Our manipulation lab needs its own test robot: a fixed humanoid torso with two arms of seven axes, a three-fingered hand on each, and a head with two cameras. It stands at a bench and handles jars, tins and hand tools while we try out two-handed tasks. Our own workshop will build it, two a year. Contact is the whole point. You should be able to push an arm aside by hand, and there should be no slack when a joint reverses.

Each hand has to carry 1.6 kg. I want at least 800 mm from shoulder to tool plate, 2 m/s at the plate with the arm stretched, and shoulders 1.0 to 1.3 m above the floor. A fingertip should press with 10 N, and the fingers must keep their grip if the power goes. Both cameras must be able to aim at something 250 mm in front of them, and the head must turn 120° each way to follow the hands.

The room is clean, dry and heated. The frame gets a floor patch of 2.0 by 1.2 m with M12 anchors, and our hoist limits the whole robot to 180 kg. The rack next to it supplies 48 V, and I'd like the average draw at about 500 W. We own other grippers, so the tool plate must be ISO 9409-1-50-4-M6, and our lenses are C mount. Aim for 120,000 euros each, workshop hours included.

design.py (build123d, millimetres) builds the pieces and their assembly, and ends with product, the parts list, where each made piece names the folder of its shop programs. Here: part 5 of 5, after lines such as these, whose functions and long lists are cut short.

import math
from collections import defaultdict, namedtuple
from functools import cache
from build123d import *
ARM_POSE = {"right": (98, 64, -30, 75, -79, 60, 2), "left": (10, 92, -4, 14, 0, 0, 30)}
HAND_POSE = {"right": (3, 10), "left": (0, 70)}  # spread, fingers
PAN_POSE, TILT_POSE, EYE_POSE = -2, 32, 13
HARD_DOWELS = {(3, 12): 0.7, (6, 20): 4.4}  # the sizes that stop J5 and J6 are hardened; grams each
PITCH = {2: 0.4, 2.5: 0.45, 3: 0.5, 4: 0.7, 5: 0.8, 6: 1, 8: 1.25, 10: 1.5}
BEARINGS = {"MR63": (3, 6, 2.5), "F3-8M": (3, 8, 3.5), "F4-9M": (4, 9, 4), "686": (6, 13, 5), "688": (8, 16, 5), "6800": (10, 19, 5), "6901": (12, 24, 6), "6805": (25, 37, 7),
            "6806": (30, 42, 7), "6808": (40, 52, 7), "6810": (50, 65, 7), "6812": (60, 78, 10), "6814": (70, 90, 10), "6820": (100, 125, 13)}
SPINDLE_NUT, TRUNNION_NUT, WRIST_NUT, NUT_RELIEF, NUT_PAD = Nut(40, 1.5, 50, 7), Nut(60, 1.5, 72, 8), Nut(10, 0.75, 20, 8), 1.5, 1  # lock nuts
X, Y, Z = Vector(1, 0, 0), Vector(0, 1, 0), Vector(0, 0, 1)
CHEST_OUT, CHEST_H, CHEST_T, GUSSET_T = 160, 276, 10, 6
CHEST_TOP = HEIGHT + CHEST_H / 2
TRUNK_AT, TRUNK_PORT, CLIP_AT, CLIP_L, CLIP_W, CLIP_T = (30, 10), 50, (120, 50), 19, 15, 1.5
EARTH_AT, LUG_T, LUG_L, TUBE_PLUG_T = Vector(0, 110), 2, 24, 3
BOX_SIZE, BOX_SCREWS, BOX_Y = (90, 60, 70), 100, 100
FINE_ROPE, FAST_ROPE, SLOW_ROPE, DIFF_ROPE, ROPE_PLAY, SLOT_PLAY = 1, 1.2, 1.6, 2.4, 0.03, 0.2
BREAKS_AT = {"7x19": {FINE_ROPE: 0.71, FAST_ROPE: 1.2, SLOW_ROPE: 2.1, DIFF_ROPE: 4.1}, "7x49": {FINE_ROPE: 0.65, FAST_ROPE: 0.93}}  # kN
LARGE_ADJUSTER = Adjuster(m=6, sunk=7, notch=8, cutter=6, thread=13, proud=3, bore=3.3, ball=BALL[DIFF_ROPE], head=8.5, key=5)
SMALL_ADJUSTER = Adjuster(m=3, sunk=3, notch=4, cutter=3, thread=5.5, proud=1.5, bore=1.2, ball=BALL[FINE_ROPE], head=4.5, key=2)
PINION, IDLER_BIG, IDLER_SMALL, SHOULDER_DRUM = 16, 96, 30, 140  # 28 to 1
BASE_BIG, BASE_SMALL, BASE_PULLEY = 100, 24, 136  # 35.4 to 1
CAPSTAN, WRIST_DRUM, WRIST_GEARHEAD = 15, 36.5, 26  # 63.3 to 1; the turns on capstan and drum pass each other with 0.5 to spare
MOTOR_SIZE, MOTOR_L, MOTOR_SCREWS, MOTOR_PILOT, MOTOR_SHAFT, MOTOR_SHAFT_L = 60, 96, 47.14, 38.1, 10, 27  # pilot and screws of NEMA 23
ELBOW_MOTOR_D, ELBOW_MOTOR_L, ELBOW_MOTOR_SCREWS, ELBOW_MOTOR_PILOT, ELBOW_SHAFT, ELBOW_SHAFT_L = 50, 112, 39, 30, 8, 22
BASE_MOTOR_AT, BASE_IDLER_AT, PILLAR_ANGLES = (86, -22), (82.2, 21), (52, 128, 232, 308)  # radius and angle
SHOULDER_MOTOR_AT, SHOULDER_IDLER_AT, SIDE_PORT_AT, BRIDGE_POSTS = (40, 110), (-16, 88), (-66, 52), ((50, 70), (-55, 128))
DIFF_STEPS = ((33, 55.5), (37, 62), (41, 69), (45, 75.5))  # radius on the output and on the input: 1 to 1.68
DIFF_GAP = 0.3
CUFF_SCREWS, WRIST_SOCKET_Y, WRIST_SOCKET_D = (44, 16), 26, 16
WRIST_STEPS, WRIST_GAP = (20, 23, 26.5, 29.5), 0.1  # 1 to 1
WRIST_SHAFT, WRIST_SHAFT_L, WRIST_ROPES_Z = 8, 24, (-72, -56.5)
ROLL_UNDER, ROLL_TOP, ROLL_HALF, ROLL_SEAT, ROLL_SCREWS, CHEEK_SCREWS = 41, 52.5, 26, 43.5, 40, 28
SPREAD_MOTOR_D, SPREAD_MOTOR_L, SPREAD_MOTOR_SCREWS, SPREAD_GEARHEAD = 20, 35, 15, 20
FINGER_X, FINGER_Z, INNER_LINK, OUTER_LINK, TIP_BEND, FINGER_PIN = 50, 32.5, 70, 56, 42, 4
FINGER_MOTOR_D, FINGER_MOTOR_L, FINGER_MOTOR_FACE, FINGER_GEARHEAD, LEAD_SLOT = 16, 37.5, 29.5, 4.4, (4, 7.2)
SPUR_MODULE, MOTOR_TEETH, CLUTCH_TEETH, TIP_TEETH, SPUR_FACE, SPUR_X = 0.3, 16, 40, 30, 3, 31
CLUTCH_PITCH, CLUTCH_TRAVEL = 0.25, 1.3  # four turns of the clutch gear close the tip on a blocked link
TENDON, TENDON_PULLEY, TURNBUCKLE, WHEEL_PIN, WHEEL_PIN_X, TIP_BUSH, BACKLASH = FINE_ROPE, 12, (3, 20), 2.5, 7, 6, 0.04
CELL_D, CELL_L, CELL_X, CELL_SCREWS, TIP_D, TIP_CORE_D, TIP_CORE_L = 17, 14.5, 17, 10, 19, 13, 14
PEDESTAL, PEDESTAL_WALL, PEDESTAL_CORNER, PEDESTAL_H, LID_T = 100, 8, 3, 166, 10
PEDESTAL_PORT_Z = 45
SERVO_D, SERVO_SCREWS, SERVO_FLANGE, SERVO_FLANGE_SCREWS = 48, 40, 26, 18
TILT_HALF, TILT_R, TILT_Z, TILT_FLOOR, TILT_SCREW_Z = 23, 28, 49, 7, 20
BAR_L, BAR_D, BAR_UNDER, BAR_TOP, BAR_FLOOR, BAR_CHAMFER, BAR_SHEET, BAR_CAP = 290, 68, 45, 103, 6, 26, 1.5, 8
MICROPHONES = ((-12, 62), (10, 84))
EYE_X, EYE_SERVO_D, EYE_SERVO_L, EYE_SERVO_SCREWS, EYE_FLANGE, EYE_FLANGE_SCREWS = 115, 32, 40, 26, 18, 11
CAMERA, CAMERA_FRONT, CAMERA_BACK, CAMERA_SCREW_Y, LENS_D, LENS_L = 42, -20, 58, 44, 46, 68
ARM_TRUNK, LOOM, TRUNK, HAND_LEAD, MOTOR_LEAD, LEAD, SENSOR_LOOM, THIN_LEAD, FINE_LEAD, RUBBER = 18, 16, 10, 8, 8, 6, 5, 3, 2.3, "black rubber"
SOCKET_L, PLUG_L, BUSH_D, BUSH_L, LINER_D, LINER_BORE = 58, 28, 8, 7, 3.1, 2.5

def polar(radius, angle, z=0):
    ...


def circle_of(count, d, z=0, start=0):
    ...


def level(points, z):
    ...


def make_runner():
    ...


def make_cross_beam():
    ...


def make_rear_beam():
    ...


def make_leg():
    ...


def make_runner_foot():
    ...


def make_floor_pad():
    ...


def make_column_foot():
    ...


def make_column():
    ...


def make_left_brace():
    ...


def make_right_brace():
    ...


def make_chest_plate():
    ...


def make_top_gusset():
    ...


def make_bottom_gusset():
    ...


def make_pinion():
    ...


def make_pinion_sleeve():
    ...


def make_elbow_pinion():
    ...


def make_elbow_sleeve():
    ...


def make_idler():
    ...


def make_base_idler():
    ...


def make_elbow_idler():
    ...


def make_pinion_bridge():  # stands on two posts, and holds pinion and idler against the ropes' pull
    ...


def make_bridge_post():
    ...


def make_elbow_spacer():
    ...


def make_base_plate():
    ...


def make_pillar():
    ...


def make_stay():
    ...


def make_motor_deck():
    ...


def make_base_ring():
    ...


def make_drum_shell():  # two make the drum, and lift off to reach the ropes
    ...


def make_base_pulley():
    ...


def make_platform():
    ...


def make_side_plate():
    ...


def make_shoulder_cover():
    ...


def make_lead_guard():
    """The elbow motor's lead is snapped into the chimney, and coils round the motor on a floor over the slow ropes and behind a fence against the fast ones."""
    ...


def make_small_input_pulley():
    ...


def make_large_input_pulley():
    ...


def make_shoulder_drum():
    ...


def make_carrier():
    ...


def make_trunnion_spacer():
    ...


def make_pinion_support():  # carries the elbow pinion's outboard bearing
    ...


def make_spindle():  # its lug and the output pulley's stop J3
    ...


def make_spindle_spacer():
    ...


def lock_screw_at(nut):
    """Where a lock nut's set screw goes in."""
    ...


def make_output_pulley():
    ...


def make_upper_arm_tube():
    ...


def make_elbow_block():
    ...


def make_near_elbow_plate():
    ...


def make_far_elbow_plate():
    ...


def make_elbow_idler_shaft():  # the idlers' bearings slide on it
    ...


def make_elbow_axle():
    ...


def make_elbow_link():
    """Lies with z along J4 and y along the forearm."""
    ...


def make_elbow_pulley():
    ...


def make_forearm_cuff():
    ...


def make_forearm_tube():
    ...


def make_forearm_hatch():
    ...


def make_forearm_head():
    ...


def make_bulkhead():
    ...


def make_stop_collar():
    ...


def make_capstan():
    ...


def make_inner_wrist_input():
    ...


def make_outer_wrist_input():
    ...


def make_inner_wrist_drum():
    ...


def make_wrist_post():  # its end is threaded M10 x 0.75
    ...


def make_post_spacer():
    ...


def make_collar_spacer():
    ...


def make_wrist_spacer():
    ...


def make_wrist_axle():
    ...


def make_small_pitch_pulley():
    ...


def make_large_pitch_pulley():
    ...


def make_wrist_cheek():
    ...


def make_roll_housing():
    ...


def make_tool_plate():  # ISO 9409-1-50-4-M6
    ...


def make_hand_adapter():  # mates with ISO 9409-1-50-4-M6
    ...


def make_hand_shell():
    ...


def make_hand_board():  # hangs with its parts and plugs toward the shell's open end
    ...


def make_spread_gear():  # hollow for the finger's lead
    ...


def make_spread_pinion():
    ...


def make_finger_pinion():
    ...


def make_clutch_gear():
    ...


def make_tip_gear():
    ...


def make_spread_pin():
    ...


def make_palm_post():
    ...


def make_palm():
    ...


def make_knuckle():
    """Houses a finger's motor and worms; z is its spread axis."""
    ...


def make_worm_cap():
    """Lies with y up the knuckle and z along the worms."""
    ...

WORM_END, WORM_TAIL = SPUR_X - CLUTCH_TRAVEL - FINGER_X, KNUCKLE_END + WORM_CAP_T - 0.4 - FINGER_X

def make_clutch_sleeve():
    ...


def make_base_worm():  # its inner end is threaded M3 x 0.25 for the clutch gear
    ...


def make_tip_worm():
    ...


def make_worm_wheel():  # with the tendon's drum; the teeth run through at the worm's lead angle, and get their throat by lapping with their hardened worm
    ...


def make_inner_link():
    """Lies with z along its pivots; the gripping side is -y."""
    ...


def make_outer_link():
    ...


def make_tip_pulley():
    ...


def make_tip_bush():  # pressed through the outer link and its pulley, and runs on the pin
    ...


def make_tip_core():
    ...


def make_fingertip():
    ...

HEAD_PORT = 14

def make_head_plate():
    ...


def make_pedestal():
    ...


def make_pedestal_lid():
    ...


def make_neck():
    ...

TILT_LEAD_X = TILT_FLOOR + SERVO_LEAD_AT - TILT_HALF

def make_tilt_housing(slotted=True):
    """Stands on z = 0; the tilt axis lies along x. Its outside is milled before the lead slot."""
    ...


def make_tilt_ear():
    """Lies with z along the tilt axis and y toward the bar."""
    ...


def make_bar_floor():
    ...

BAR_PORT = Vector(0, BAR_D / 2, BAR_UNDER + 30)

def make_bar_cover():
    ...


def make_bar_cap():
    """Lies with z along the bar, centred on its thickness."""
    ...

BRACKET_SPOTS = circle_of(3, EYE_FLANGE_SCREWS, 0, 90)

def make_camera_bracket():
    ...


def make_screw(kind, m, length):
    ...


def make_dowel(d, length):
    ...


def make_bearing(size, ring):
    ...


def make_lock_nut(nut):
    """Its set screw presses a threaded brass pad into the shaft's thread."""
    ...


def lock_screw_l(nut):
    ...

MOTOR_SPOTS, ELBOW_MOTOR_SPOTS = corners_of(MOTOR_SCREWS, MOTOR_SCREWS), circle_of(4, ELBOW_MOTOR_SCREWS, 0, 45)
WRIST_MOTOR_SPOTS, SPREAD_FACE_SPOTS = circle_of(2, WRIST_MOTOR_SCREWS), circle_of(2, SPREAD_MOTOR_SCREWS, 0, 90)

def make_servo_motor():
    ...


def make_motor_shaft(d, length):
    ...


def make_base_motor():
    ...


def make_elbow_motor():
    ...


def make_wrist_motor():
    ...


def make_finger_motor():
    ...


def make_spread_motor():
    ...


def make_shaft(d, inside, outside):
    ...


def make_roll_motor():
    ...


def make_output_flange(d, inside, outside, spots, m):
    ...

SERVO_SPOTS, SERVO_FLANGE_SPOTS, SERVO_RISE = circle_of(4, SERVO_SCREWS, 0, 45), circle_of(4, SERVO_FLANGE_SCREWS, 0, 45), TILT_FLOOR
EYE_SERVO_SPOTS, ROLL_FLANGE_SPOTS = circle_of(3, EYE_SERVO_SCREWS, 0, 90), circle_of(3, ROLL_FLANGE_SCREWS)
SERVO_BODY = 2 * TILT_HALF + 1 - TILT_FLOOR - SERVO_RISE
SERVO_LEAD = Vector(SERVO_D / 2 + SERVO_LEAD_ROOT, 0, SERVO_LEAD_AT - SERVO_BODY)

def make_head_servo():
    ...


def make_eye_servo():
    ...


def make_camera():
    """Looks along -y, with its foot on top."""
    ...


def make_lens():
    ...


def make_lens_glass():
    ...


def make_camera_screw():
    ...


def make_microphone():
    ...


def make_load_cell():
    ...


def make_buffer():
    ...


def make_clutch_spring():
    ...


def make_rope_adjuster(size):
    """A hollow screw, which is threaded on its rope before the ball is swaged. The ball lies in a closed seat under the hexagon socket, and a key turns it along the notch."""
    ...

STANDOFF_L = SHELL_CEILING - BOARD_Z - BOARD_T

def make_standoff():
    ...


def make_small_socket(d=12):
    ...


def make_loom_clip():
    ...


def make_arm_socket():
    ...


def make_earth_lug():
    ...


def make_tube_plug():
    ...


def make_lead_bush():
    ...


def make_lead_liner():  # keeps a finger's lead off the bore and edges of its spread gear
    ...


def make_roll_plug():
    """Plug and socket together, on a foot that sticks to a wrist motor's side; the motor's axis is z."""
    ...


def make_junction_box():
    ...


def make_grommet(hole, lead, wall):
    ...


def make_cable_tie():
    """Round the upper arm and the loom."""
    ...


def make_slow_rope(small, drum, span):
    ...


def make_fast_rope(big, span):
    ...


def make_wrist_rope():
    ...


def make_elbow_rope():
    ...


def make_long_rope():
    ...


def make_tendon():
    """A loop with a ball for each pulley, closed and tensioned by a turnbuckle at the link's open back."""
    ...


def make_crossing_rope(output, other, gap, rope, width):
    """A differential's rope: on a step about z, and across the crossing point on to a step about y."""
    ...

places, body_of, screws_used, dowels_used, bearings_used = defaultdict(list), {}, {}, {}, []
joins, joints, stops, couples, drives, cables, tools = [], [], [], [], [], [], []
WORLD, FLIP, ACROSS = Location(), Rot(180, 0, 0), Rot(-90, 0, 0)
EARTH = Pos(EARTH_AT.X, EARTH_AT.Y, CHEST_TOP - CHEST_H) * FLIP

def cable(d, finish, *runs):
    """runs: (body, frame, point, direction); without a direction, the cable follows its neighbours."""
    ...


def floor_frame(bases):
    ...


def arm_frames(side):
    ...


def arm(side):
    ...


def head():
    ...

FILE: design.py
def head_leads(stand, pan_face, housing, bar):
    box = Pos(0, BOX_Y, CHEST_TOP)
    top, plug = BOX_SIZE[2], PEDESTAL / 2 + PLUG_L
    cable(LEAD, RUBBER, ("frame", box, (30, -BOX_SIZE[1] / 2, 40), -Y), ("frame", stand, (plug + 30, 60, PEDESTAL_PORT_Z + 15), -Y), ("frame", stand, (plug, 0, PEDESTAL_PORT_Z), -X))
    cable(LEAD, RUBBER, ("frame", stand, (PEDESTAL / 2 - 7, 0, PEDESTAL_PORT_Z), -X), ("frame", stand, (14, 6, PEDESTAL_PORT_Z + 30), (0, 0.4, 1)),
          ("frame", pan_face, SERVO_LEAD + Vector(20, 0, -20), Z), ("frame", pan_face, SERVO_LEAD, -X))
    cable(LEAD, RUBBER, ("frame", box, (0, -15, top), Z), ("frame", stand, (40, 270, 220), (0, -0.3, 1)), ("frame", stand, (50, 170, 300), -Y), ("pan", housing, (TILT_LEAD_X, TILT_R + 20, TILT_Z), -Y), ("pan", housing, (TILT_LEAD_X, SERVO_LEAD.X, TILT_Z), -Y))
    inside = ("tilt", bar, BAR_PORT - Y * 8, Y)
    cable(TRUNK, RUBBER, inside, ("tilt", bar, BAR_PORT + Y * 15, Y), ("tilt", bar, BAR_PORT + Vector(-85, 100, 25), (-1, 0.1, -0.3)), ("frame", WORLD, (-175, -20, 1655), (0, 0.3, -1)),
          ("frame", WORLD, (-100, 25, 1600), (1, 0.5, -0.7)), ("frame", WORLD, (-85, 75, 1440), -Z),
          ("frame", box, (-BOX_SIZE[0] / 2, 0, 45), X))
    for side, way in (("right", -1), ("left", 1)):
        cable(THIN_LEAD, RUBBER, ("tilt", bar, (way * (EYE_X - EYE_SERVO_D / 2), 0, BAR_UNDER + 30), -way * X), inside)
        for y, z in MICROPHONES:
            cable(THIN_LEAD, RUBBER, ("tilt", bar, (way * (BAR_L / 2 - 7), y, z), -way * X), ("tilt", bar, (way * (EYE_X + 18), y + (10 - y) * 0.4, 92), (-way, 0, 1.5)), ("tilt", bar, (way * 95, 12, 96), -way * X), inside)
        eye = bar * Pos(way * EYE_X, 0, 0) * Rot(0, 0, EYE_POSE)
        cable(LEAD, RUBBER, (side + " eye", eye, (0, CAMERA_BACK, 0), Y), ("tilt", bar, (way * 105, 115, 25), (-way * 0.3, 0, 1)), ("tilt", bar, (way * 55, 55, BAR_PORT.Z - 8), (-way, -0.3, 0.2)),
              ("tilt", bar, BAR_PORT + Vector(way * 6, 22, 0), (-way * 0.5, 1, 0)))  # joins the bar's loop, so only the eye moves it
    for x in (-24, 0, 24):  # supply, video and sound, down the column to the rack
        cable(TRUNK, RUBBER, ("frame", box, (x, BOX_SIZE[1] / 2, 40), Y), ("frame", WORLD, (x * 1.5, 330, CHEST_TOP - 60), -Z), ("frame", WORLD, (x * 1.5, 290, 500), -Z),
              ("frame", WORLD, (x * 2, 400, 130), (0, 1, -1.3)), ("frame", WORLD, (x * 2, 560, TRUNK / 2), Y))
    cable(LEAD, RUBBER, ("frame", EARTH, (LUG_L, 0, 3.3), X), ("frame", WORLD, (72, 150, 930), -Z), ("frame", WORLD, (76, 250, 400), (0, 0.3, -1)),
          ("frame", WORLD, (85, 400, 130), (0, 1, -1.3)), ("frame", WORLD, (85, 560, LEAD / 2), Y))  # the frame's earth, 6 mm2


def copies(piece, shape):
    return [place * shape for place in places[piece]]


def thread(m, start, end, male=False, pitch=None):
    return {"male": male, "d": m, "pitch": pitch or PITCH[m], "from": list(start), "to": list(end)}


def threads(m, spots, way, depth):
    return [thread(m, p, Vector(p) + way * depth) for p in spots]


def made(material, finish, *names, **more):
    return {name: {"folder": name.lower().replace(" ", "_"), "material": material, "finish": finish, **more} for name in names}


def bought(name, finish, grams, **more):
    return {"bought": name, "finish": finish, "grams": grams, **more}


def unit(piece, moving, name, finish, grams, fixed=(), turning=()):
    return {piece: bought(name, finish, grams[0], material="steel", threads=list(fixed)), f"{piece} {moving}": bought(name, "steel", grams[1], material="steel", threads=list(turning))}


def bearing_piece(size, ring):
    bore, outside, width = BEARINGS[size]
    grams = {"MR63": 0.3, "F3-8M": 0.8, "F4-9M": 1, "6806": 25, "6808": 34, "6810": 52, "6812": 110, "6814": 140, "6820": 310}.get(size)
    kind = f"thrust ball bearing {size}" if size[0] == "F" else f"ball bearing {size}-ZZ"
    return bought(f"{kind} {bore}x{outside}x{width}", "steel", grams * (0.4, 0.6)[ring], material="steel") if grams else {"bought": f"BEARING {size}"}


def dowel_piece(d, length):
    grams = HARD_DOWELS.get((d, length))
    return bought(f"hardened dowel pin ISO 8734 A {d}x{length}", "steel", grams, material="bearing steel 100Cr6") if grams else {"bought": f"ISO2338 {d}x{length}"}


def rope_piece(d, grams, ends="with a ball on each end", lay="7x19"):
    return bought(f"stainless wire rope {lay}, {d} mm, breaks at {BREAKS_AT[lay][d]} kN, {ends}", "steel", grams, material="stainless steel 304", flexible=True)


def nut_piece(nut, grams):
    return bought(f"slotted precision lock nut M{nut.thread}x{nut.pitch}, thin, with a brass pad for an M4 set screw", "steel", grams, material="steel",
                  threads=[thread(nut.thread, (0, 0, 0), (0, 0, nut.width), pitch=nut.pitch), *threads(4, [lock_screw_at(nut)], -X, lock_screw_l(nut))])


AL, HARD_AL, STEEL, STAINLESS = "aluminium 6061-T6", "aluminium 7075-T6", "mild steel S235", "stainless steel 303"
ALLOY, CASE_STEEL, BRONZE, SHEET_AL = "alloy steel 42CrMo4", "case-hardening steel 16MnCr5", "phosphor bronze", "aluminium 5052-H32"
BLACK, BRIGHT, BLACKENED = "#232327 paint", "aluminium", "blackened steel"
DYED, DARK, GREY, TAN = "#232327 anodised aluminium", "#4a4a4e hard anodised aluminium", "#9a968e hard anodised aluminium", "#c9b78c anodised aluminium"
STANDARDS = {"Cap": "ISO4762", "Button": "ISO7380", "Sunk": "ISO10642", "Set": "ISO4026"}
ZOOM, TWIN = "motor zoom lens with focus and iris, C mount", "doubled, with a ball on each end and a stop sleeve on the bight"

if __name__ == "__main__":
    order = floor_frame([arm_frames(side)[0] for side in ARM_POSE]) + arm("right") + arm("left") + head()
    assembly = Compound(children=[
        *copies("Runner", make_runner()),  # Runner
        *copies("Cross beam", make_cross_beam()),  # Cross beam
        *copies("Rear beam", make_rear_beam()),  # Rear beam
        *copies("Leg", make_leg()),  # Leg
        *copies("Runner foot", make_runner_foot()),  # Runner foot
        *copies("Floor pad", make_floor_pad()),  # Floor pad
        *copies("Column foot", make_column_foot()),  # Column foot
        *copies("Column", make_column()),  # Column
        *copies("Left brace", make_left_brace()),  # Left brace
        *copies("Right brace", make_right_brace()),  # Right brace
        *copies("Chest plate", make_chest_plate()),  # Chest plate
        *copies("Top gusset", make_top_gusset()),  # Top gusset
        *copies("Bottom gusset", make_bottom_gusset()),  # Bottom gusset
        *copies("Pinion", make_pinion()),  # Pinion
        *copies("Pinion sleeve", make_pinion_sleeve()),  # Pinion sleeve
        *copies("Elbow pinion", make_elbow_pinion()),  # Elbow pinion
        *copies("Elbow sleeve", make_elbow_sleeve()),  # Elbow sleeve
        *copies("Idler", make_idler()),  # Idler
        *copies("Base idler", make_base_idler()),  # Base idler
        *copies("Elbow idler", make_elbow_idler()),  # Elbow idler
        *copies("Pinion bridge", make_pinion_bridge()),  # Pinion bridge
        *copies("Bridge post", make_bridge_post()),  # Bridge post
        *copies("Elbow spacer", make_elbow_spacer()),  # Elbow spacer
        *copies("Wrist spacer", make_wrist_spacer()),  # Wrist spacer
        *copies("Post spacer", make_post_spacer()),  # Post spacer
        *copies("Collar spacer", make_collar_spacer()),  # Collar spacer
        *copies("Spindle spacer", make_spindle_spacer()),  # Spindle spacer
        *copies("Trunnion spacer", make_trunnion_spacer()),  # Trunnion spacer
        *copies("Base plate", make_base_plate()),  # Base plate
        *copies("Pillar", make_pillar()),  # Pillar
        *copies("Stay", make_stay()),  # Stay
        *copies("Motor deck", make_motor_deck()),  # Motor deck
        *copies("Base ring", make_base_ring()),  # Base ring
        *copies("Drum shell", make_drum_shell()),  # Drum shell
        *copies("Base pulley", make_base_pulley()),  # Base pulley
        *copies("Platform", make_platform()),  # Platform
        *copies("Side plate", make_side_plate()),  # Side plate
        *copies("Shoulder cover", make_shoulder_cover()),  # Shoulder cover
        *copies("Lead guard", make_lead_guard()),  # Lead guard
        *copies("Small input pulley", make_small_input_pulley()),  # Small input pulley
        *copies("Large input pulley", make_large_input_pulley()),  # Large input pulley
        *copies("Shoulder drum", make_shoulder_drum()),  # Shoulder drum
        *copies("Carrier", make_carrier()),  # Carrier
        *copies("Pinion support", make_pinion_support()),  # Pinion support
        *copies("Spindle", make_spindle()),  # Spindle
        *copies("Output pulley", make_output_pulley()),  # Output pulley
        *copies("Upper arm tube", make_upper_arm_tube()),  # Upper arm tube
        *copies("Elbow block", make_elbow_block()),  # Elbow block
        *copies("Near elbow plate", make_near_elbow_plate()),  # Near elbow plate
        *copies("Far elbow plate", make_far_elbow_plate()),  # Far elbow plate
        *copies("Elbow idler shaft", make_elbow_idler_shaft()),  # Elbow idler shaft
        *copies("Elbow axle", make_elbow_axle()),  # Elbow axle
        *copies("Elbow link", make_elbow_link()),  # Elbow link
        *copies("Elbow pulley", make_elbow_pulley()),  # Elbow pulley
        *copies("Forearm cuff", make_forearm_cuff()),  # Forearm cuff
        *copies("Forearm tube", make_forearm_tube()),  # Forearm tube
        *copies("Forearm hatch", make_forearm_hatch()),  # Forearm hatch
        *copies("Forearm head", make_forearm_head()),  # Forearm head
        *copies("Bulkhead", make_bulkhead()),  # Bulkhead
        *copies("Stop collar", make_stop_collar()),  # Stop collar
        *copies("Capstan", make_capstan()),  # Capstan
        *copies("Inner wrist input", make_inner_wrist_input()),  # Inner wrist input
        *copies("Outer wrist input", make_outer_wrist_input()),  # Outer wrist input
        *copies("Inner wrist drum", make_inner_wrist_drum()),  # Inner wrist drum
        *copies("Wrist post", make_wrist_post()),  # Wrist post
        *copies("Wrist axle", make_wrist_axle()),  # Wrist axle
        *copies("Small pitch pulley", make_small_pitch_pulley()),  # Small pitch pulley
        *copies("Large pitch pulley", make_large_pitch_pulley()),  # Large pitch pulley
        *copies("Wrist cheek", make_wrist_cheek()),  # Wrist cheek
        *copies("Roll housing", make_roll_housing()),  # Roll housing
        *copies("Tool plate", make_tool_plate()),  # Tool plate
        *copies("Hand adapter", make_hand_adapter()),  # Hand adapter
        *copies("Hand shell", make_hand_shell()),  # Hand shell
        *copies("Hand board", make_hand_board()),  # Hand board
        *copies("Spread gear", make_spread_gear()),  # Spread gear
        *copies("Spread pinion", make_spread_pinion()),  # Spread pinion
        *copies("Finger pinion", make_finger_pinion()),  # Finger pinion
        *copies("Clutch gear", make_clutch_gear()),  # Clutch gear
        *copies("Tip gear", make_tip_gear()),  # Tip gear
        *copies("Spread pin", make_spread_pin()),  # Spread pin
        *copies("Palm post", make_palm_post()),  # Palm post
        *copies("Palm", make_palm()),  # Palm
        *copies("Knuckle", make_knuckle()),  # Knuckle
        *copies("Worm cap", make_worm_cap()),  # Worm cap
        *copies("Clutch sleeve", make_clutch_sleeve()),  # Clutch sleeve
        *copies("Base worm", make_base_worm()),  # Base worm
        *copies("Tip worm", make_tip_worm()),  # Tip worm
        *copies("Worm wheel", make_worm_wheel()),  # Worm wheel
        *copies("Inner link", make_inner_link()),  # Inner link
        *copies("Outer link", make_outer_link()),  # Outer link
        *copies("Tip pulley", make_tip_pulley()),  # Tip pulley
        *copies("Tip bush", make_tip_bush()),  # Tip bush
        *copies("Tip core", make_tip_core()),  # Tip core
        *copies("Fingertip", make_fingertip()),  # Fingertip
        *copies("Head plate", make_head_plate()),  # Head plate
        *copies("Pedestal", make_pedestal()),  # Pedestal
        *copies("Pedestal lid", make_pedestal_lid()),  # Pedestal lid

        *copies("Neck", make_neck()),  # Neck
        *copies("Tilt housing", make_tilt_housing()),  # Tilt housing
        *copies("Tilt ear", make_tilt_ear()),  # Tilt ear
        *copies("Bar floor", make_bar_floor()),  # Bar floor
        *copies("Bar cover", make_bar_cover()),  # Bar cover
        *copies("Bar cap", make_bar_cap()),  # Bar cap
        *copies("Camera bracket", make_camera_bracket()),  # Camera bracket
        *copies("Spindle nut", make_lock_nut(SPINDLE_NUT)),  # Spindle nut
        *copies("Trunnion nut", make_lock_nut(TRUNNION_NUT)),  # Trunnion nut
        *copies("Wrist nut", make_lock_nut(WRIST_NUT)),  # Wrist nut
        *copies("Servo motor", make_servo_motor()),  # Servo motor
        *copies("Elbow motor shaft", make_motor_shaft(ELBOW_SHAFT, ELBOW_SHAFT_L)),  # Elbow motor shaft
        *copies("Servo motor shaft", make_motor_shaft(MOTOR_SHAFT, MOTOR_SHAFT_L)),  # Servo motor shaft
        *copies("Base motor", make_base_motor()),  # Base motor
        *copies("Base motor shaft", make_motor_shaft(MOTOR_SHAFT, MOTOR_SHAFT_L)),  # Base motor shaft
        *copies("Elbow motor", make_elbow_motor()),  # Elbow motor
        *copies("Wrist motor", make_wrist_motor()),  # Wrist motor
        *copies("Finger motor", make_finger_motor()),  # Finger motor
        *copies("Spread motor", make_spread_motor()),  # Spread motor
        *copies("Finger motor shaft", make_shaft(2, 15, 6.5)),  # Finger motor shaft
        *copies("Spread motor shaft", make_shaft(3, 12, 12.5)),  # Spread motor shaft
        *copies("Wrist motor shaft", make_shaft(WRIST_SHAFT, 20, WRIST_SHAFT_L)),  # Wrist motor shaft
        *copies("Roll motor", make_roll_motor()),  # Roll motor
        *copies("Eye servo flange", make_output_flange(EYE_FLANGE, 10, BAR_FLOOR + 1, BRACKET_SPOTS, 2.5)),  # Eye servo flange
        *copies("Head servo flange", make_output_flange(SERVO_FLANGE, 10, SERVO_RISE, SERVO_FLANGE_SPOTS, 3)),  # Head servo flange
        *copies("Roll motor flange", make_output_flange(22, 8, ROLL_SEAT - ROLL_UNDER, ROLL_FLANGE_SPOTS, 3)),  # Roll motor flange
        *copies("Head servo", make_head_servo()),  # Head servo
        *copies("Eye servo", make_eye_servo()),  # Eye servo
        *copies("Camera", make_camera()),  # Camera
        *copies("Lens", make_lens()),  # Lens
        *copies("Lens glass", make_lens_glass()),  # Lens glass
        *copies("Camera screw", make_camera_screw()),  # Camera screw
        *copies("Microphone", make_microphone()),  # Microphone
        *copies("Load cell", make_load_cell()),  # Load cell
        *copies("Buffer", make_buffer()),  # Buffer
        *copies("Clutch spring", make_clutch_spring()),  # Clutch spring
        *copies("Rope adjuster M6", make_rope_adjuster(LARGE_ADJUSTER)),  # Rope adjuster M6
        *copies("Rope adjuster M3", make_rope_adjuster(SMALL_ADJUSTER)),  # Rope adjuster M3
        *copies("Standoff", make_standoff()),  # Standoff
        *copies("Hand socket", make_small_socket()),  # Hand socket
        *copies("Head socket", make_small_socket()),  # Head socket
        *copies("Wrist socket", make_small_socket(WRIST_SOCKET_D)),  # Wrist socket
        *copies("Arm socket", make_arm_socket()),  # Arm socket
        *copies("Earth lug", make_earth_lug()),  # Earth lug
        *copies("Tube plug", make_tube_plug()),  # Tube plug
        *copies("Lead bush", make_lead_bush()),  # Lead bush
        *copies("Lead liner", make_lead_liner()),  # Lead liner
        *copies("Roll plug", make_roll_plug()),  # Roll plug
        *copies("Junction box", make_junction_box()),  # Junction box
        *copies("Bar grommet", make_grommet(HEAD_PORT, TRUNK + 0.2, BAR_SHEET)),  # Bar grommet
        *copies("Trunk grommet", make_grommet(TRUNK_PORT, ARM_TRUNK + 0.2, GUSSET_T)),  # Trunk grommet
        *copies("Loom clip", make_loom_clip()),  # Loom clip
        *copies("Cable tie", make_cable_tie()),  # Cable tie
        *copies("Base rope", make_slow_rope(BASE_SMALL, BASE_PULLEY, BASE_IDLER_AT[0])),  # Base rope
        *copies("Base fast rope", make_fast_rope(BASE_BIG, (polar(*BASE_MOTOR_AT) - polar(*BASE_IDLER_AT)).length)),  # Base fast rope
        *copies("Elbow rope", make_elbow_rope()),  # Elbow rope
        *copies("Long rope", make_long_rope()),  # Long rope
        *copies("Fast rope", make_fast_rope(IDLER_BIG, math.dist(SHOULDER_MOTOR_AT, SHOULDER_IDLER_AT))),  # Fast rope
        *copies("Shoulder rope", make_slow_rope(IDLER_SMALL, SHOULDER_DRUM, math.hypot(*SHOULDER_IDLER_AT))),  # Shoulder rope
        *copies("Tendon", make_tendon()),  # Tendon
        *copies("Wrist rope", make_wrist_rope()),  # Wrist rope
        *copies("Shoulder differential rope 1", make_crossing_rope(*DIFF_STEPS[0], DIFF_GAP, DIFF_ROPE, 2 * DIFF_ROPE)),  # Shoulder differential rope 1
        *copies("Shoulder differential rope 2", make_crossing_rope(*DIFF_STEPS[1], DIFF_GAP, DIFF_ROPE, 2 * DIFF_ROPE)),  # Shoulder differential rope 2
        *copies("Shoulder differential rope 3", make_crossing_rope(*DIFF_STEPS[2], DIFF_GAP, DIFF_ROPE, 2 * DIFF_ROPE)),  # Shoulder differential rope 3
        *copies("Shoulder differential rope 4", make_crossing_rope(*DIFF_STEPS[3], DIFF_GAP, DIFF_ROPE, 2 * DIFF_ROPE)),  # Shoulder differential rope 4
        *copies("Wrist differential rope 1", make_crossing_rope(WRIST_STEPS[0], WRIST_STEPS[0], WRIST_GAP, FINE_ROPE, 2 * FINE_ROPE)),  # Wrist differential rope 1
        *copies("Wrist differential rope 2", make_crossing_rope(WRIST_STEPS[1], WRIST_STEPS[1], WRIST_GAP, FINE_ROPE, 2 * FINE_ROPE)),  # Wrist differential rope 2
        *copies("Wrist differential rope 3", make_crossing_rope(WRIST_STEPS[2], WRIST_STEPS[2], WRIST_GAP, FINE_ROPE, 2 * FINE_ROPE)),  # Wrist differential rope 3
        *copies("Wrist differential rope 4", make_crossing_rope(WRIST_STEPS[3], WRIST_STEPS[3], WRIST_GAP, FINE_ROPE, 2 * FINE_ROPE)),  # Wrist differential rope 4
        *copies("Bearing MR63 inner", make_bearing("MR63", 0)),  # Bearing MR63 inner
        *copies("Bearing MR63 outer", make_bearing("MR63", 1)),  # Bearing MR63 outer
        *copies("Bearing F3-8M inner", make_bearing("F3-8M", 0)),  # Bearing F3-8M inner
        *copies("Bearing F3-8M outer", make_bearing("F3-8M", 1)),  # Bearing F3-8M outer
        *copies("Bearing F4-9M inner", make_bearing("F4-9M", 0)),  # Bearing F4-9M inner
        *copies("Bearing F4-9M outer", make_bearing("F4-9M", 1)),  # Bearing F4-9M outer
        *copies("Bearing 686 inner", make_bearing("686", 0)),  # Bearing 686 inner
        *copies("Bearing 686 outer", make_bearing("686", 1)),  # Bearing 686 outer
        *copies("Bearing 688 inner", make_bearing("688", 0)),  # Bearing 688 inner
        *copies("Bearing 688 outer", make_bearing("688", 1)),  # Bearing 688 outer
        *copies("Bearing 6800 inner", make_bearing("6800", 0)),  # Bearing 6800 inner
        *copies("Bearing 6800 outer", make_bearing("6800", 1)),  # Bearing 6800 outer
        *copies("Bearing 6901 inner", make_bearing("6901", 0)),  # Bearing 6901 inner
        *copies("Bearing 6901 outer", make_bearing("6901", 1)),  # Bearing 6901 outer
        *copies("Bearing 6805 inner", make_bearing("6805", 0)),  # Bearing 6805 inner
        *copies("Bearing 6805 outer", make_bearing("6805", 1)),  # Bearing 6805 outer
        *copies("Bearing 6806 inner", make_bearing("6806", 0)),  # Bearing 6806 inner
        *copies("Bearing 6806 outer", make_bearing("6806", 1)),  # Bearing 6806 outer
        *copies("Bearing 6808 inner", make_bearing("6808", 0)),  # Bearing 6808 inner
        *copies("Bearing 6808 outer", make_bearing("6808", 1)),  # Bearing 6808 outer
        *copies("Bearing 6810 inner", make_bearing("6810", 0)),  # Bearing 6810 inner
        *copies("Bearing 6810 outer", make_bearing("6810", 1)),  # Bearing 6810 outer
        *copies("Bearing 6812 inner", make_bearing("6812", 0)),  # Bearing 6812 inner
        *copies("Bearing 6812 outer", make_bearing("6812", 1)),  # Bearing 6812 outer
        *copies("Bearing 6814 inner", make_bearing("6814", 0)),  # Bearing 6814 inner
        *copies("Bearing 6814 outer", make_bearing("6814", 1)),  # Bearing 6814 outer
        *copies("Bearing 6820 inner", make_bearing("6820", 0)),  # Bearing 6820 inner
        *copies("Bearing 6820 outer", make_bearing("6820", 1)),  # Bearing 6820 outer
        *copies("Dowel 2.5x5", make_dowel(2.5, 5)),  # Dowel 2.5x5
        *copies("Dowel 3x6", make_dowel(3, 6)),  # Dowel 3x6
        *copies("Dowel 3x8", make_dowel(3, 8)),  # Dowel 3x8
        *copies("Dowel 3x10", make_dowel(3, 10)),  # Dowel 3x10
        *copies("Dowel 3x12", make_dowel(3, 12)),  # Dowel 3x12
        *copies("Dowel 4x10", make_dowel(4, 10)),  # Dowel 4x10
        *copies("Dowel 4x12", make_dowel(4, 12)),  # Dowel 4x12
        *copies("Dowel 4x20", make_dowel(4, 20)),  # Dowel 4x20
        *copies("Dowel 4x24", make_dowel(4, 24)),  # Dowel 4x24
        *copies("Dowel 5x16", make_dowel(5, 16)),  # Dowel 5x16
        *copies("Dowel 6x12", make_dowel(6, 12)),  # Dowel 6x12
        *copies("Dowel 6x16", make_dowel(6, 16)),  # Dowel 6x16
        *copies("Dowel 6x20", make_dowel(6, 20)),  # Dowel 6x20
        *copies("Dowel 10x18", make_dowel(10, 18)),  # Dowel 10x18
        *copies("Button screw M3x6", make_screw("Button", 3, 6)),  # Button screw M3x6
        *copies("Button screw M3x8", make_screw("Button", 3, 8)),  # Button screw M3x8
        *copies("Button screw M3x12", make_screw("Button", 3, 12)),  # Button screw M3x12
        *copies("Button screw M4x6", make_screw("Button", 4, 6)),  # Button screw M4x6
        *copies("Button screw M4x8", make_screw("Button", 4, 8)),  # Button screw M4x8
        *copies("Button screw M4x16", make_screw("Button", 4, 16)),  # Button screw M4x16
        *copies("Cap screw M2x8", make_screw("Cap", 2, 8)),  # Cap screw M2x8
        *copies("Cap screw M2.5x12", make_screw("Cap", 2.5, 12)),  # Cap screw M2.5x12
        *copies("Cap screw M2.5x16", make_screw("Cap", 2.5, 16)),  # Cap screw M2.5x16
        *copies("Cap screw M3x6", make_screw("Cap", 3, 6)),  # Cap screw M3x6
        *copies("Cap screw M3x10", make_screw("Cap", 3, 10)),  # Cap screw M3x10
        *copies("Cap screw M3x12", make_screw("Cap", 3, 12)),  # Cap screw M3x12
        *copies("Cap screw M3x20", make_screw("Cap", 3, 20)),  # Cap screw M3x20
        *copies("Cap screw M4x8", make_screw("Cap", 4, 8)),  # Cap screw M4x8
        *copies("Cap screw M4x16", make_screw("Cap", 4, 16)),  # Cap screw M4x16
        *copies("Cap screw M4x20", make_screw("Cap", 4, 20)),  # Cap screw M4x20
        *copies("Cap screw M5x16", make_screw("Cap", 5, 16)),  # Cap screw M5x16
        *copies("Cap screw M5x20", make_screw("Cap", 5, 20)),  # Cap screw M5x20
        *copies("Cap screw M5x25", make_screw("Cap", 5, 25)),  # Cap screw M5x25
        *copies("Cap screw M6x8", make_screw("Cap", 6, 8)),  # Cap screw M6x8
        *copies("Cap screw M6x16", make_screw("Cap", 6, 16)),  # Cap screw M6x16
        *copies("Cap screw M6x20", make_screw("Cap", 6, 20)),  # Cap screw M6x20
        *copies("Cap screw M6x110", make_screw("Cap", 6, 110)),  # Cap screw M6x110
        *copies("Cap screw M10x25", make_screw("Cap", 10, 25)),  # Cap screw M10x25
        *copies("Set screw M3x8", make_screw("Set", 3, 8)),  # Set screw M3x8
        *copies("Set screw M4x4", make_screw("Set", 4, 4)),  # Set screw M4x4
        *copies("Set screw M4x5", make_screw("Set", 4, 5)),  # Set screw M4x5
        *copies("Sunk screw M2.5x8", make_screw("Sunk", 2.5, 8)),  # Sunk screw M2.5x8
        *copies("Sunk screw M2.5x10", make_screw("Sunk", 2.5, 10)),  # Sunk screw M2.5x10
        *copies("Sunk screw M2.5x12", make_screw("Sunk", 2.5, 12)),  # Sunk screw M2.5x12
        *copies("Sunk screw M3x12", make_screw("Sunk", 3, 12)),  # Sunk screw M3x12
        *copies("Sunk screw M3x16", make_screw("Sunk", 3, 16)),  # Sunk screw M3x16
        *copies("Sunk screw M4x14", make_screw("Sunk", 4, 14)),  # Sunk screw M4x14
        *copies("Sunk screw M4x16", make_screw("Sunk", 4, 16)),  # Sunk screw M4x16
        *copies("Sunk screw M5x16", make_screw("Sunk", 5, 16)),  # Sunk screw M5x16
        *copies("Sunk screw M6x14", make_screw("Sunk", 6, 14)),  # Sunk screw M6x14
    ])

    bodies = {"frame": []}
    for name, body in body_of.items():
        bodies.setdefault(body, []).append(name)

    pieces = {
        **made(STEEL, BLACK, "Runner", "Cross beam", "Rear beam", "Leg", "Runner foot", "Floor pad", "Column foot", "Column", "Left brace", "Right brace", "Chest plate", "Top gusset", "Bottom gusset"),
        **made(AL, DYED, "Base plate", "Platform", "Side plate", "Upper arm tube", "Forearm tube", "Knuckle", "Worm cap", "Inner link", "Palm", "Roll housing"),
        **made(AL, BRIGHT, "Pillar", "Stay", "Motor deck", "Base ring", "Carrier", "Elbow block", "Near elbow plate", "Far elbow plate", "Elbow link", "Forearm cuff", "Forearm head", "Bulkhead", "Wrist cheek",
               "Hand adapter", "Palm post", "Outer link", "Tip pulley", "Tip core", "Head plate", "Pedestal", "Pedestal lid", "Neck", "Tilt housing", "Tilt ear", "Bar floor", "Bar cap", "Camera bracket",
               "Pinion bridge", "Pinion support", "Spindle spacer", "Trunnion spacer"),
        **made(HARD_AL, BRIGHT, "Spindle", "Output pulley", "Tool plate"),
        **made(HARD_AL, GREY, "Small input pulley", "Large input pulley"),
        **made(HARD_AL, DARK, "Idler", "Base idler", "Elbow idler", "Base pulley", "Shoulder drum", "Elbow pulley", "Inner wrist input", "Outer wrist input", "Inner wrist drum", "Small pitch pulley", "Large pitch pulley"),
        **made(SHEET_AL, BLACK, "Drum shell"),
        **made(SHEET_AL, BRIGHT, "Forearm hatch", "Bar cover"),
        **made(AL, TAN, "Hand shell"),
        **made(STAINLESS, "steel", "Pinion sleeve", "Elbow sleeve", "Bridge post", "Elbow idler shaft", "Elbow axle", "Elbow spacer", "Wrist spacer", "Capstan", "Wrist axle", "Spread gear", "Spread pin",
               "Finger pinion", "Tip gear", "Clutch sleeve", "Post spacer", "Collar spacer"),
        **made(ALLOY, BLACKENED, "Pinion", "Elbow pinion", "Wrist post", "Stop collar"),
        **made(CASE_STEEL, "polished steel", "Tip worm"),
        **made(CASE_STEEL, "polished steel", "Base worm", threads=[thread(3, (0, 0, WORM_END), (0, 0, SPUR_X + SPUR_FACE + 0.5 - FINGER_X), True, CLUTCH_PITCH)]),
        **made(BRONZE, "bronze", "Clutch gear", threads=[thread(3, (0, 0, 0), (0, 0, SPUR_FACE), pitch=CLUTCH_PITCH)]),
        **made(BRONZE, "bronze", "Worm wheel", "Spread pinion", "Tip bush"),
        **made("PA12", "#232327 plastic", "Shoulder cover", "Lead guard"),
        **made("rubber", "black rubber", "Fingertip"),
        **made("FR4", "green plastic", "Hand board"),
        **unit("Base motor", "shaft", "brushless servo motor 90 mm with resolver and socket, 48 V, 1.9 N m rated, 4.5 N m and 22 A peak", BLACK, (1850, 55), threads(4, MOTOR_SPOTS, -Z, 10)),
        **unit("Servo motor", "shaft", "brushless servo motor 60 mm with resolver and socket, 48 V, 1.27 N m rated, 3.8 N m and 22 A peak", BLACK, (1445, 55), threads(4, MOTOR_SPOTS, -Z, 10)),
        **unit("Elbow motor", "shaft", "brushless servo motor 50 mm with resolver and socket, 48 V, 1 N m rated, 2.2 N m and 14 A peak", BLACK, (1115, 35), threads(4, ELBOW_MOTOR_SPOTS, -Z, 10)),
        **unit("Wrist motor", "shaft", f"brushless gear motor 32 mm with encoder and socket, 65 mN m and planetary {WRIST_GEARHEAD}:1, 48 V, 1.3 N m rated, 3.2 N m and 3 A peak", BLACK, (424, 16),
               threads(3, WRIST_MOTOR_SPOTS, -Z, 6)),
        **unit("Roll motor", "flange", "flat brushless gear motor 32 mm with encoder and socket, 15 mN m and strain wave 100:1, 48 V, 1 N m rated, 2.7 N m and 1 A peak", BLACK, (130, 30), (),
               threads(3, level(ROLL_FLANGE_SPOTS, ROLL_SEAT - ROLL_UNDER), -Z, 7)),
        **unit("Finger motor", "shaft", f"brushless gear motor 16 mm with Hall sensors and encoder, 5 mN m and planetary {FINGER_GEARHEAD}:1, 24 V, 20 mN m rated, 58 mN m and 0.9 A peak", "steel", (39.5, 0.5)),
        **unit("Spread motor", "shaft", f"brushless gear motor 20 mm with Hall sensors and encoder, 7 mN m and planetary {SPREAD_GEARHEAD}:1, 24 V, 0.11 N m rated, 0.3 N m and 0.9 A peak", "steel", (53.5, 1.5),
               threads(2, SPREAD_FACE_SPOTS, -Z, 5)),
        **unit("Head servo", "flange", "servo actuator 48 mm with encoder, strain wave 50:1, paired output bearings, 24 V, 3 N m rated, 8 N m and 4 A peak", BLACK, (290, 70),
               threads(3, SERVO_SPOTS, -Z, 7) + threads(3, level(SERVO_SPOTS, -SERVO_BODY), Z, 7), threads(3, level(SERVO_FLANGE_SPOTS, SERVO_RISE), -Z, 7)),
        **unit("Eye servo", "flange", "servo actuator 32 mm with encoder, strain wave 30:1, paired output bearings, 24 V, 0.3 N m rated, 0.6 N m and 1 A peak", BLACK, (120, 25),
               threads(2.5, EYE_SERVO_SPOTS, -Z, 6), threads(2.5, level(BRACKET_SPOTS, BAR_FLOOR + 1), -Z, 7)),
        "Camera": bought("CCD camera 12 V 3 W, C mount", "#cfcdc4 paint", 170, material="aluminium", threads=[thread(25.4, (0, CAMERA_FRONT, 0), (0, CAMERA_FRONT + 6, 0), pitch=25.4 / 32),
                         thread(6.35, (0, CAMERA_SCREW_Y, CAMERA / 2), (0, CAMERA_SCREW_Y, CAMERA / 2 - 9), pitch=1.27)]),
        "Lens": bought(ZOOM, "#cfcdc4 paint", 260, material="aluminium", threads=[thread(25.4, (0, 0, 0), (0, 0, -4), True, 25.4 / 32)]),
        "Lens glass": bought(ZOOM, "black plastic", 20, material="glass"),
        "Camera screw": bought("socket cap screw 1/4-20 x 1/2", "steel", 5, material="steel", threads=[thread(6.35, (0, 0, 0), (0, 0, -12.7), True, 1.27)]),
        "Microphone": bought("electret microphone with foam screen, M8", "black plastic", 8, threads=[thread(8, (0, 0, 0), (0, 0, -7), True)]),
        "Load cell": bought("six-axis strain-gauge load cell 17 mm with its lead", "steel", 9, material="stainless steel 304", threads=threads(2, circle_of(2, CELL_SCREWS), Z, 4) + threads(3, [(0, 0, CELL_L)], -Z, 6)),
        "Buffer": bought("rubber buffer 30x40 with M8 stud", "black rubber", 45, threads=[thread(8, (0, 0, 0), (0, 0, -10), True)]),
        "Clutch spring": bought("disc spring 8x3.2x0.4, 0.6 high when free", "steel", 0.13, material="steel"),
        **{f"Rope adjuster M{size.m}": bought(f"hollow rope adjuster M{size.m}x{size.thread} with ball seat, hexagon socket and locking patch", "steel", grams, material="steel", threads=[thread(size.m, (0, 0, 0), (0, 0, -size.thread), True)])
           for size, grams in ((LARGE_ADJUSTER, 3.8), (SMALL_ADJUSTER, 0.5))},
        "Standoff": bought("hexagon standoff M3x8, male and female", "brass", 1.4, material="brass", threads=[thread(3, (0, 0, 0), (0, 0, 7)), thread(3, (0, 0, STANDOFF_L), (0, 0, STANDOFF_L + 6), True)]),
        **{name: bought("keyed circular socket M12x1 with its plug, 12 poles, 5 A", "steel", 25, material="brass", threads=[thread(12, (0, 0, 0), (0, 0, -7), True, 1)]) for name in ("Hand socket", "Head socket")},
        "Wrist socket": bought("keyed circular socket M16x1.5 with its plug, 24 poles, 3 A", "steel", 35, material="brass", threads=[thread(WRIST_SOCKET_D, (0, 0, 0), (0, 0, -7), True, 1.5)]),
        "Arm socket": bought("keyed circular socket MIL-DTL-5015 28-21 with its plug and cable clamp, 37 poles, 13 A, 22 A peak", "#3c4034 paint", 190, material="aluminium"),
        "Earth lug": bought("tubular cable lug 6 mm2, M6", "steel", 4, material="brass"),
        "Tube plug": bought("ribbed tube plug 80x60", "black plastic", 22, material="PA6"),
        "Lead liner": bought("nylon sleeving 3.1 x 2.5, 15 long", "white plastic", 0.1, material="PA6"),
        "Lead bush": bought("nylon bush 8x5x7 with rounded mouths", "black plastic", 0.2, material="PA6"),
        "Roll plug": bought("keyed inline plug and socket with crimp contacts and an adhesive foot, 10 poles, 1 A", "black plastic", 2, material="PA6"),
        "Junction box": bought("terminal box 90x60x70 with keyed sockets, for head, camera and microphone leads", "white plastic", 220),
        # The nuts are tightened to 20, 30 and 6 N m on their stacks of inner rings and spacers.
        "Spindle nut": nut_piece(SPINDLE_NUT, 35), "Trunnion nut": nut_piece(TRUNNION_NUT, 70), "Wrist nut": nut_piece(WRIST_NUT, 12),
        "Cable tie": bought("cable tie 370x4.8", "black plastic", 2, material="PA6", flexible=True),
        "Bar grommet": bought("rubber grommet 14x10", RUBBER, 0.6, material="rubber"),
        "Trunk grommet": bought("split rubber grommet 50x18", RUBBER, 18, material="rubber"),
        "Loom clip": bought("P-clip 16 mm, M6", "steel", 14, material="steel"),
        # The amplifiers hold the peaks to the figures in "drives". Breaking load over pull, at rated and at peak torque: twin slow ropes 4.5 to 8.6 and 3.5 to 3.9, fast and long ropes 4.1 to 6.2 and 2.8 to 3.5,
        #   shoulder differential 6.7 and 3, twin wrist drives 10.5 and 4.3, wrist differential 6.4 and 2.6, tendons 8 and 3.2.
        # The ropes that run on pinions and capstans are of the supple 7x49 lay, whose wires these bend to 480 to 550 MPa.
        **{name: rope_piece(d, grams, lay="7x49") for name, d, grams in (("Fast rope", FAST_ROPE, 11), ("Base fast rope", FAST_ROPE, 10), ("Long rope", FINE_ROPE, 5))},
        "Wrist rope": rope_piece(FINE_ROPE, 3, "two side by side, prestretched and swaged as a matched pair, each with a ball on each end", "7x49"),
        "Base rope": rope_piece(SLOW_ROPE, 16, TWIN), "Shoulder rope": rope_piece(SLOW_ROPE, 18, TWIN), "Elbow rope": rope_piece(FAST_ROPE, 5, "doubled, with a ball on each end"),
        "Tendon": rope_piece(TENDON, 1.5, "with two balls and a turnbuckle"),
        **{f"Shoulder differential rope {k}": rope_piece(DIFF_ROPE, 16) for k in (1, 2, 3, 4)},
        **{f"Wrist differential rope {k}": rope_piece(FINE_ROPE, 1.5) for k in (1, 2, 3, 4)},
        **{name: {"bought": f"{STANDARDS[kind]} M{m}x{length}", "finish": "steel"} for name, (kind, m, length) in screws_used.items()},
        **{name: dowel_piece(*size) for name, size in dowels_used.items()},
        **{f"Bearing {size} {ring}": bearing_piece(size, k) for size in bearings_used for k, ring in enumerate(("inner", "outer"))},
    }

    reach = lambda side, *angles: {f"{side} J{k + 1}": angle - ARM_POSE[side][k] for k, angle in enumerate(angles)}
    grip = lambda side, spread, angle: {side + " spread": spread - HAND_POSE[side][0], **{f"{side} finger {k}": angle - HAND_POSE[side][1] for k in (1, 2, 3)}}
    look = lambda pan, tilt, inward: {"pan": pan - PAN_POSE, "tilt": tilt - TILT_POSE, "right eye": inward - EYE_POSE, "left eye": -inward - EYE_POSE}
    product = {
        "name": "UMass Torso: dual-arm humanoid torso with stereo head",
        "yearly": 2,
        "pieces": pieces,
        "bodies": bodies,
        "joins": joins,
        "joints": joints,
        "stops": stops,
        "couples": couples,
        "drives": drives,
        "tools": tools,
        # Supplies, the converters that make 24, 12 and 5 V from 48 V, amplifiers and computers stand in a rack of their own, which has the mains, a fuse for each rail and the earth bar that the frame's lug is wired to,
        #   behind a latching stop button and a two-channel relay that cuts all drive power and shorts the windings.
        # 48 V, 40 A peak for each arm. J1, J2, J3 (22 A peak each) and J4 (14 A) have an amplifier each; the 18 mm trunk plugs into the arm's socket, whose 37 poles take their phases, their resolvers and earth,
        #   and an 8 mm lead (3 x 1.5 mm2 and three pairs) goes on to each motor's socket. The arms have no brakes. At power-up each axis finds its zero at the end of its travel, at low current.
        # J5, J6 (3 A peak each) and J7 (1 A) have an amplifier each, and with their encoders share the 8 mm wrist lead (9 x 0.35 mm2 and 14 signal cores), which runs in the loom to the wrist socket and fans out in the forearm,
        #   to the two wrist motors' plugs and to an inline plug for J7, all behind the hatch.
        # 24 V, 4 A for each hand, with its serial line, through the 8 mm hand cable in the loom and the hand socket to the hand board: four bridges with a processor each, which commutate by the Hall sensors and limit the current (0.9 A peak each),
        #   for the finger and spread motors; 5 V, 0.3 A from the board's regulator for the processors, the Hall sensors and the encoders.
        # 5 V for the six load cells, from a six-channel bridge amplifier each in the rack, through their own leads in the 5 mm sensor loom.
        # 24 V, 10 A for the head, through the junction box: pan and tilt (4 A peak each, 6 mm leads) and both eyes (1 A each, in the 10 mm loop with the four microphones), drivers in the rack.
        # 12 V, 1 A for the two cameras and their lens motors, with the video pairs, through the junction box, the same loop and a 6 mm lead each.
        "cables": cables,
        "order": order,
        "show": [
            {"move": {**look(0, 48, 7), **reach("right", 75, 45, -5, 75, -70, 45, 40), **grip("right", 60, 5), **reach("left", 10, 45, 0, 45, 0, 0, 30)}, "seconds": 1.4},
            {"move": {**grip("right", 60, 72), **reach("left", -70, 10, 10, 65, 40, 25, 90), **grip("left", 0, 10)}, "seconds": 1.2},
            {"move": {**look(0, 25, 7), **reach("right", 90, 20, 0, 85, 0, 25, 120), **reach("left", -90, 19, 0, 85, 0, 25, 0), **grip("left", 60, 15)}, "seconds": 1.4},
            {"move": {**grip("left", 60, 72), **grip("right", 60, 5)}, "seconds": 0.8},
            {"move": {**look(35, 40, 9), **reach("left", -50, 0, 25, 75, 70, 55, -100), **reach("right", 90, 0, 0, 70, -30, 10, 0), **grip("right", 150, 30)}, "seconds": 1.4},
        ],
        # The mass is an estimate: two arms of 27 kg, two hands of 1.4 kg, a head of 7 kg and a frame of 90 kg.
        "spec": {"grams": 154000, "volts": 48, "watts": 500},
    }
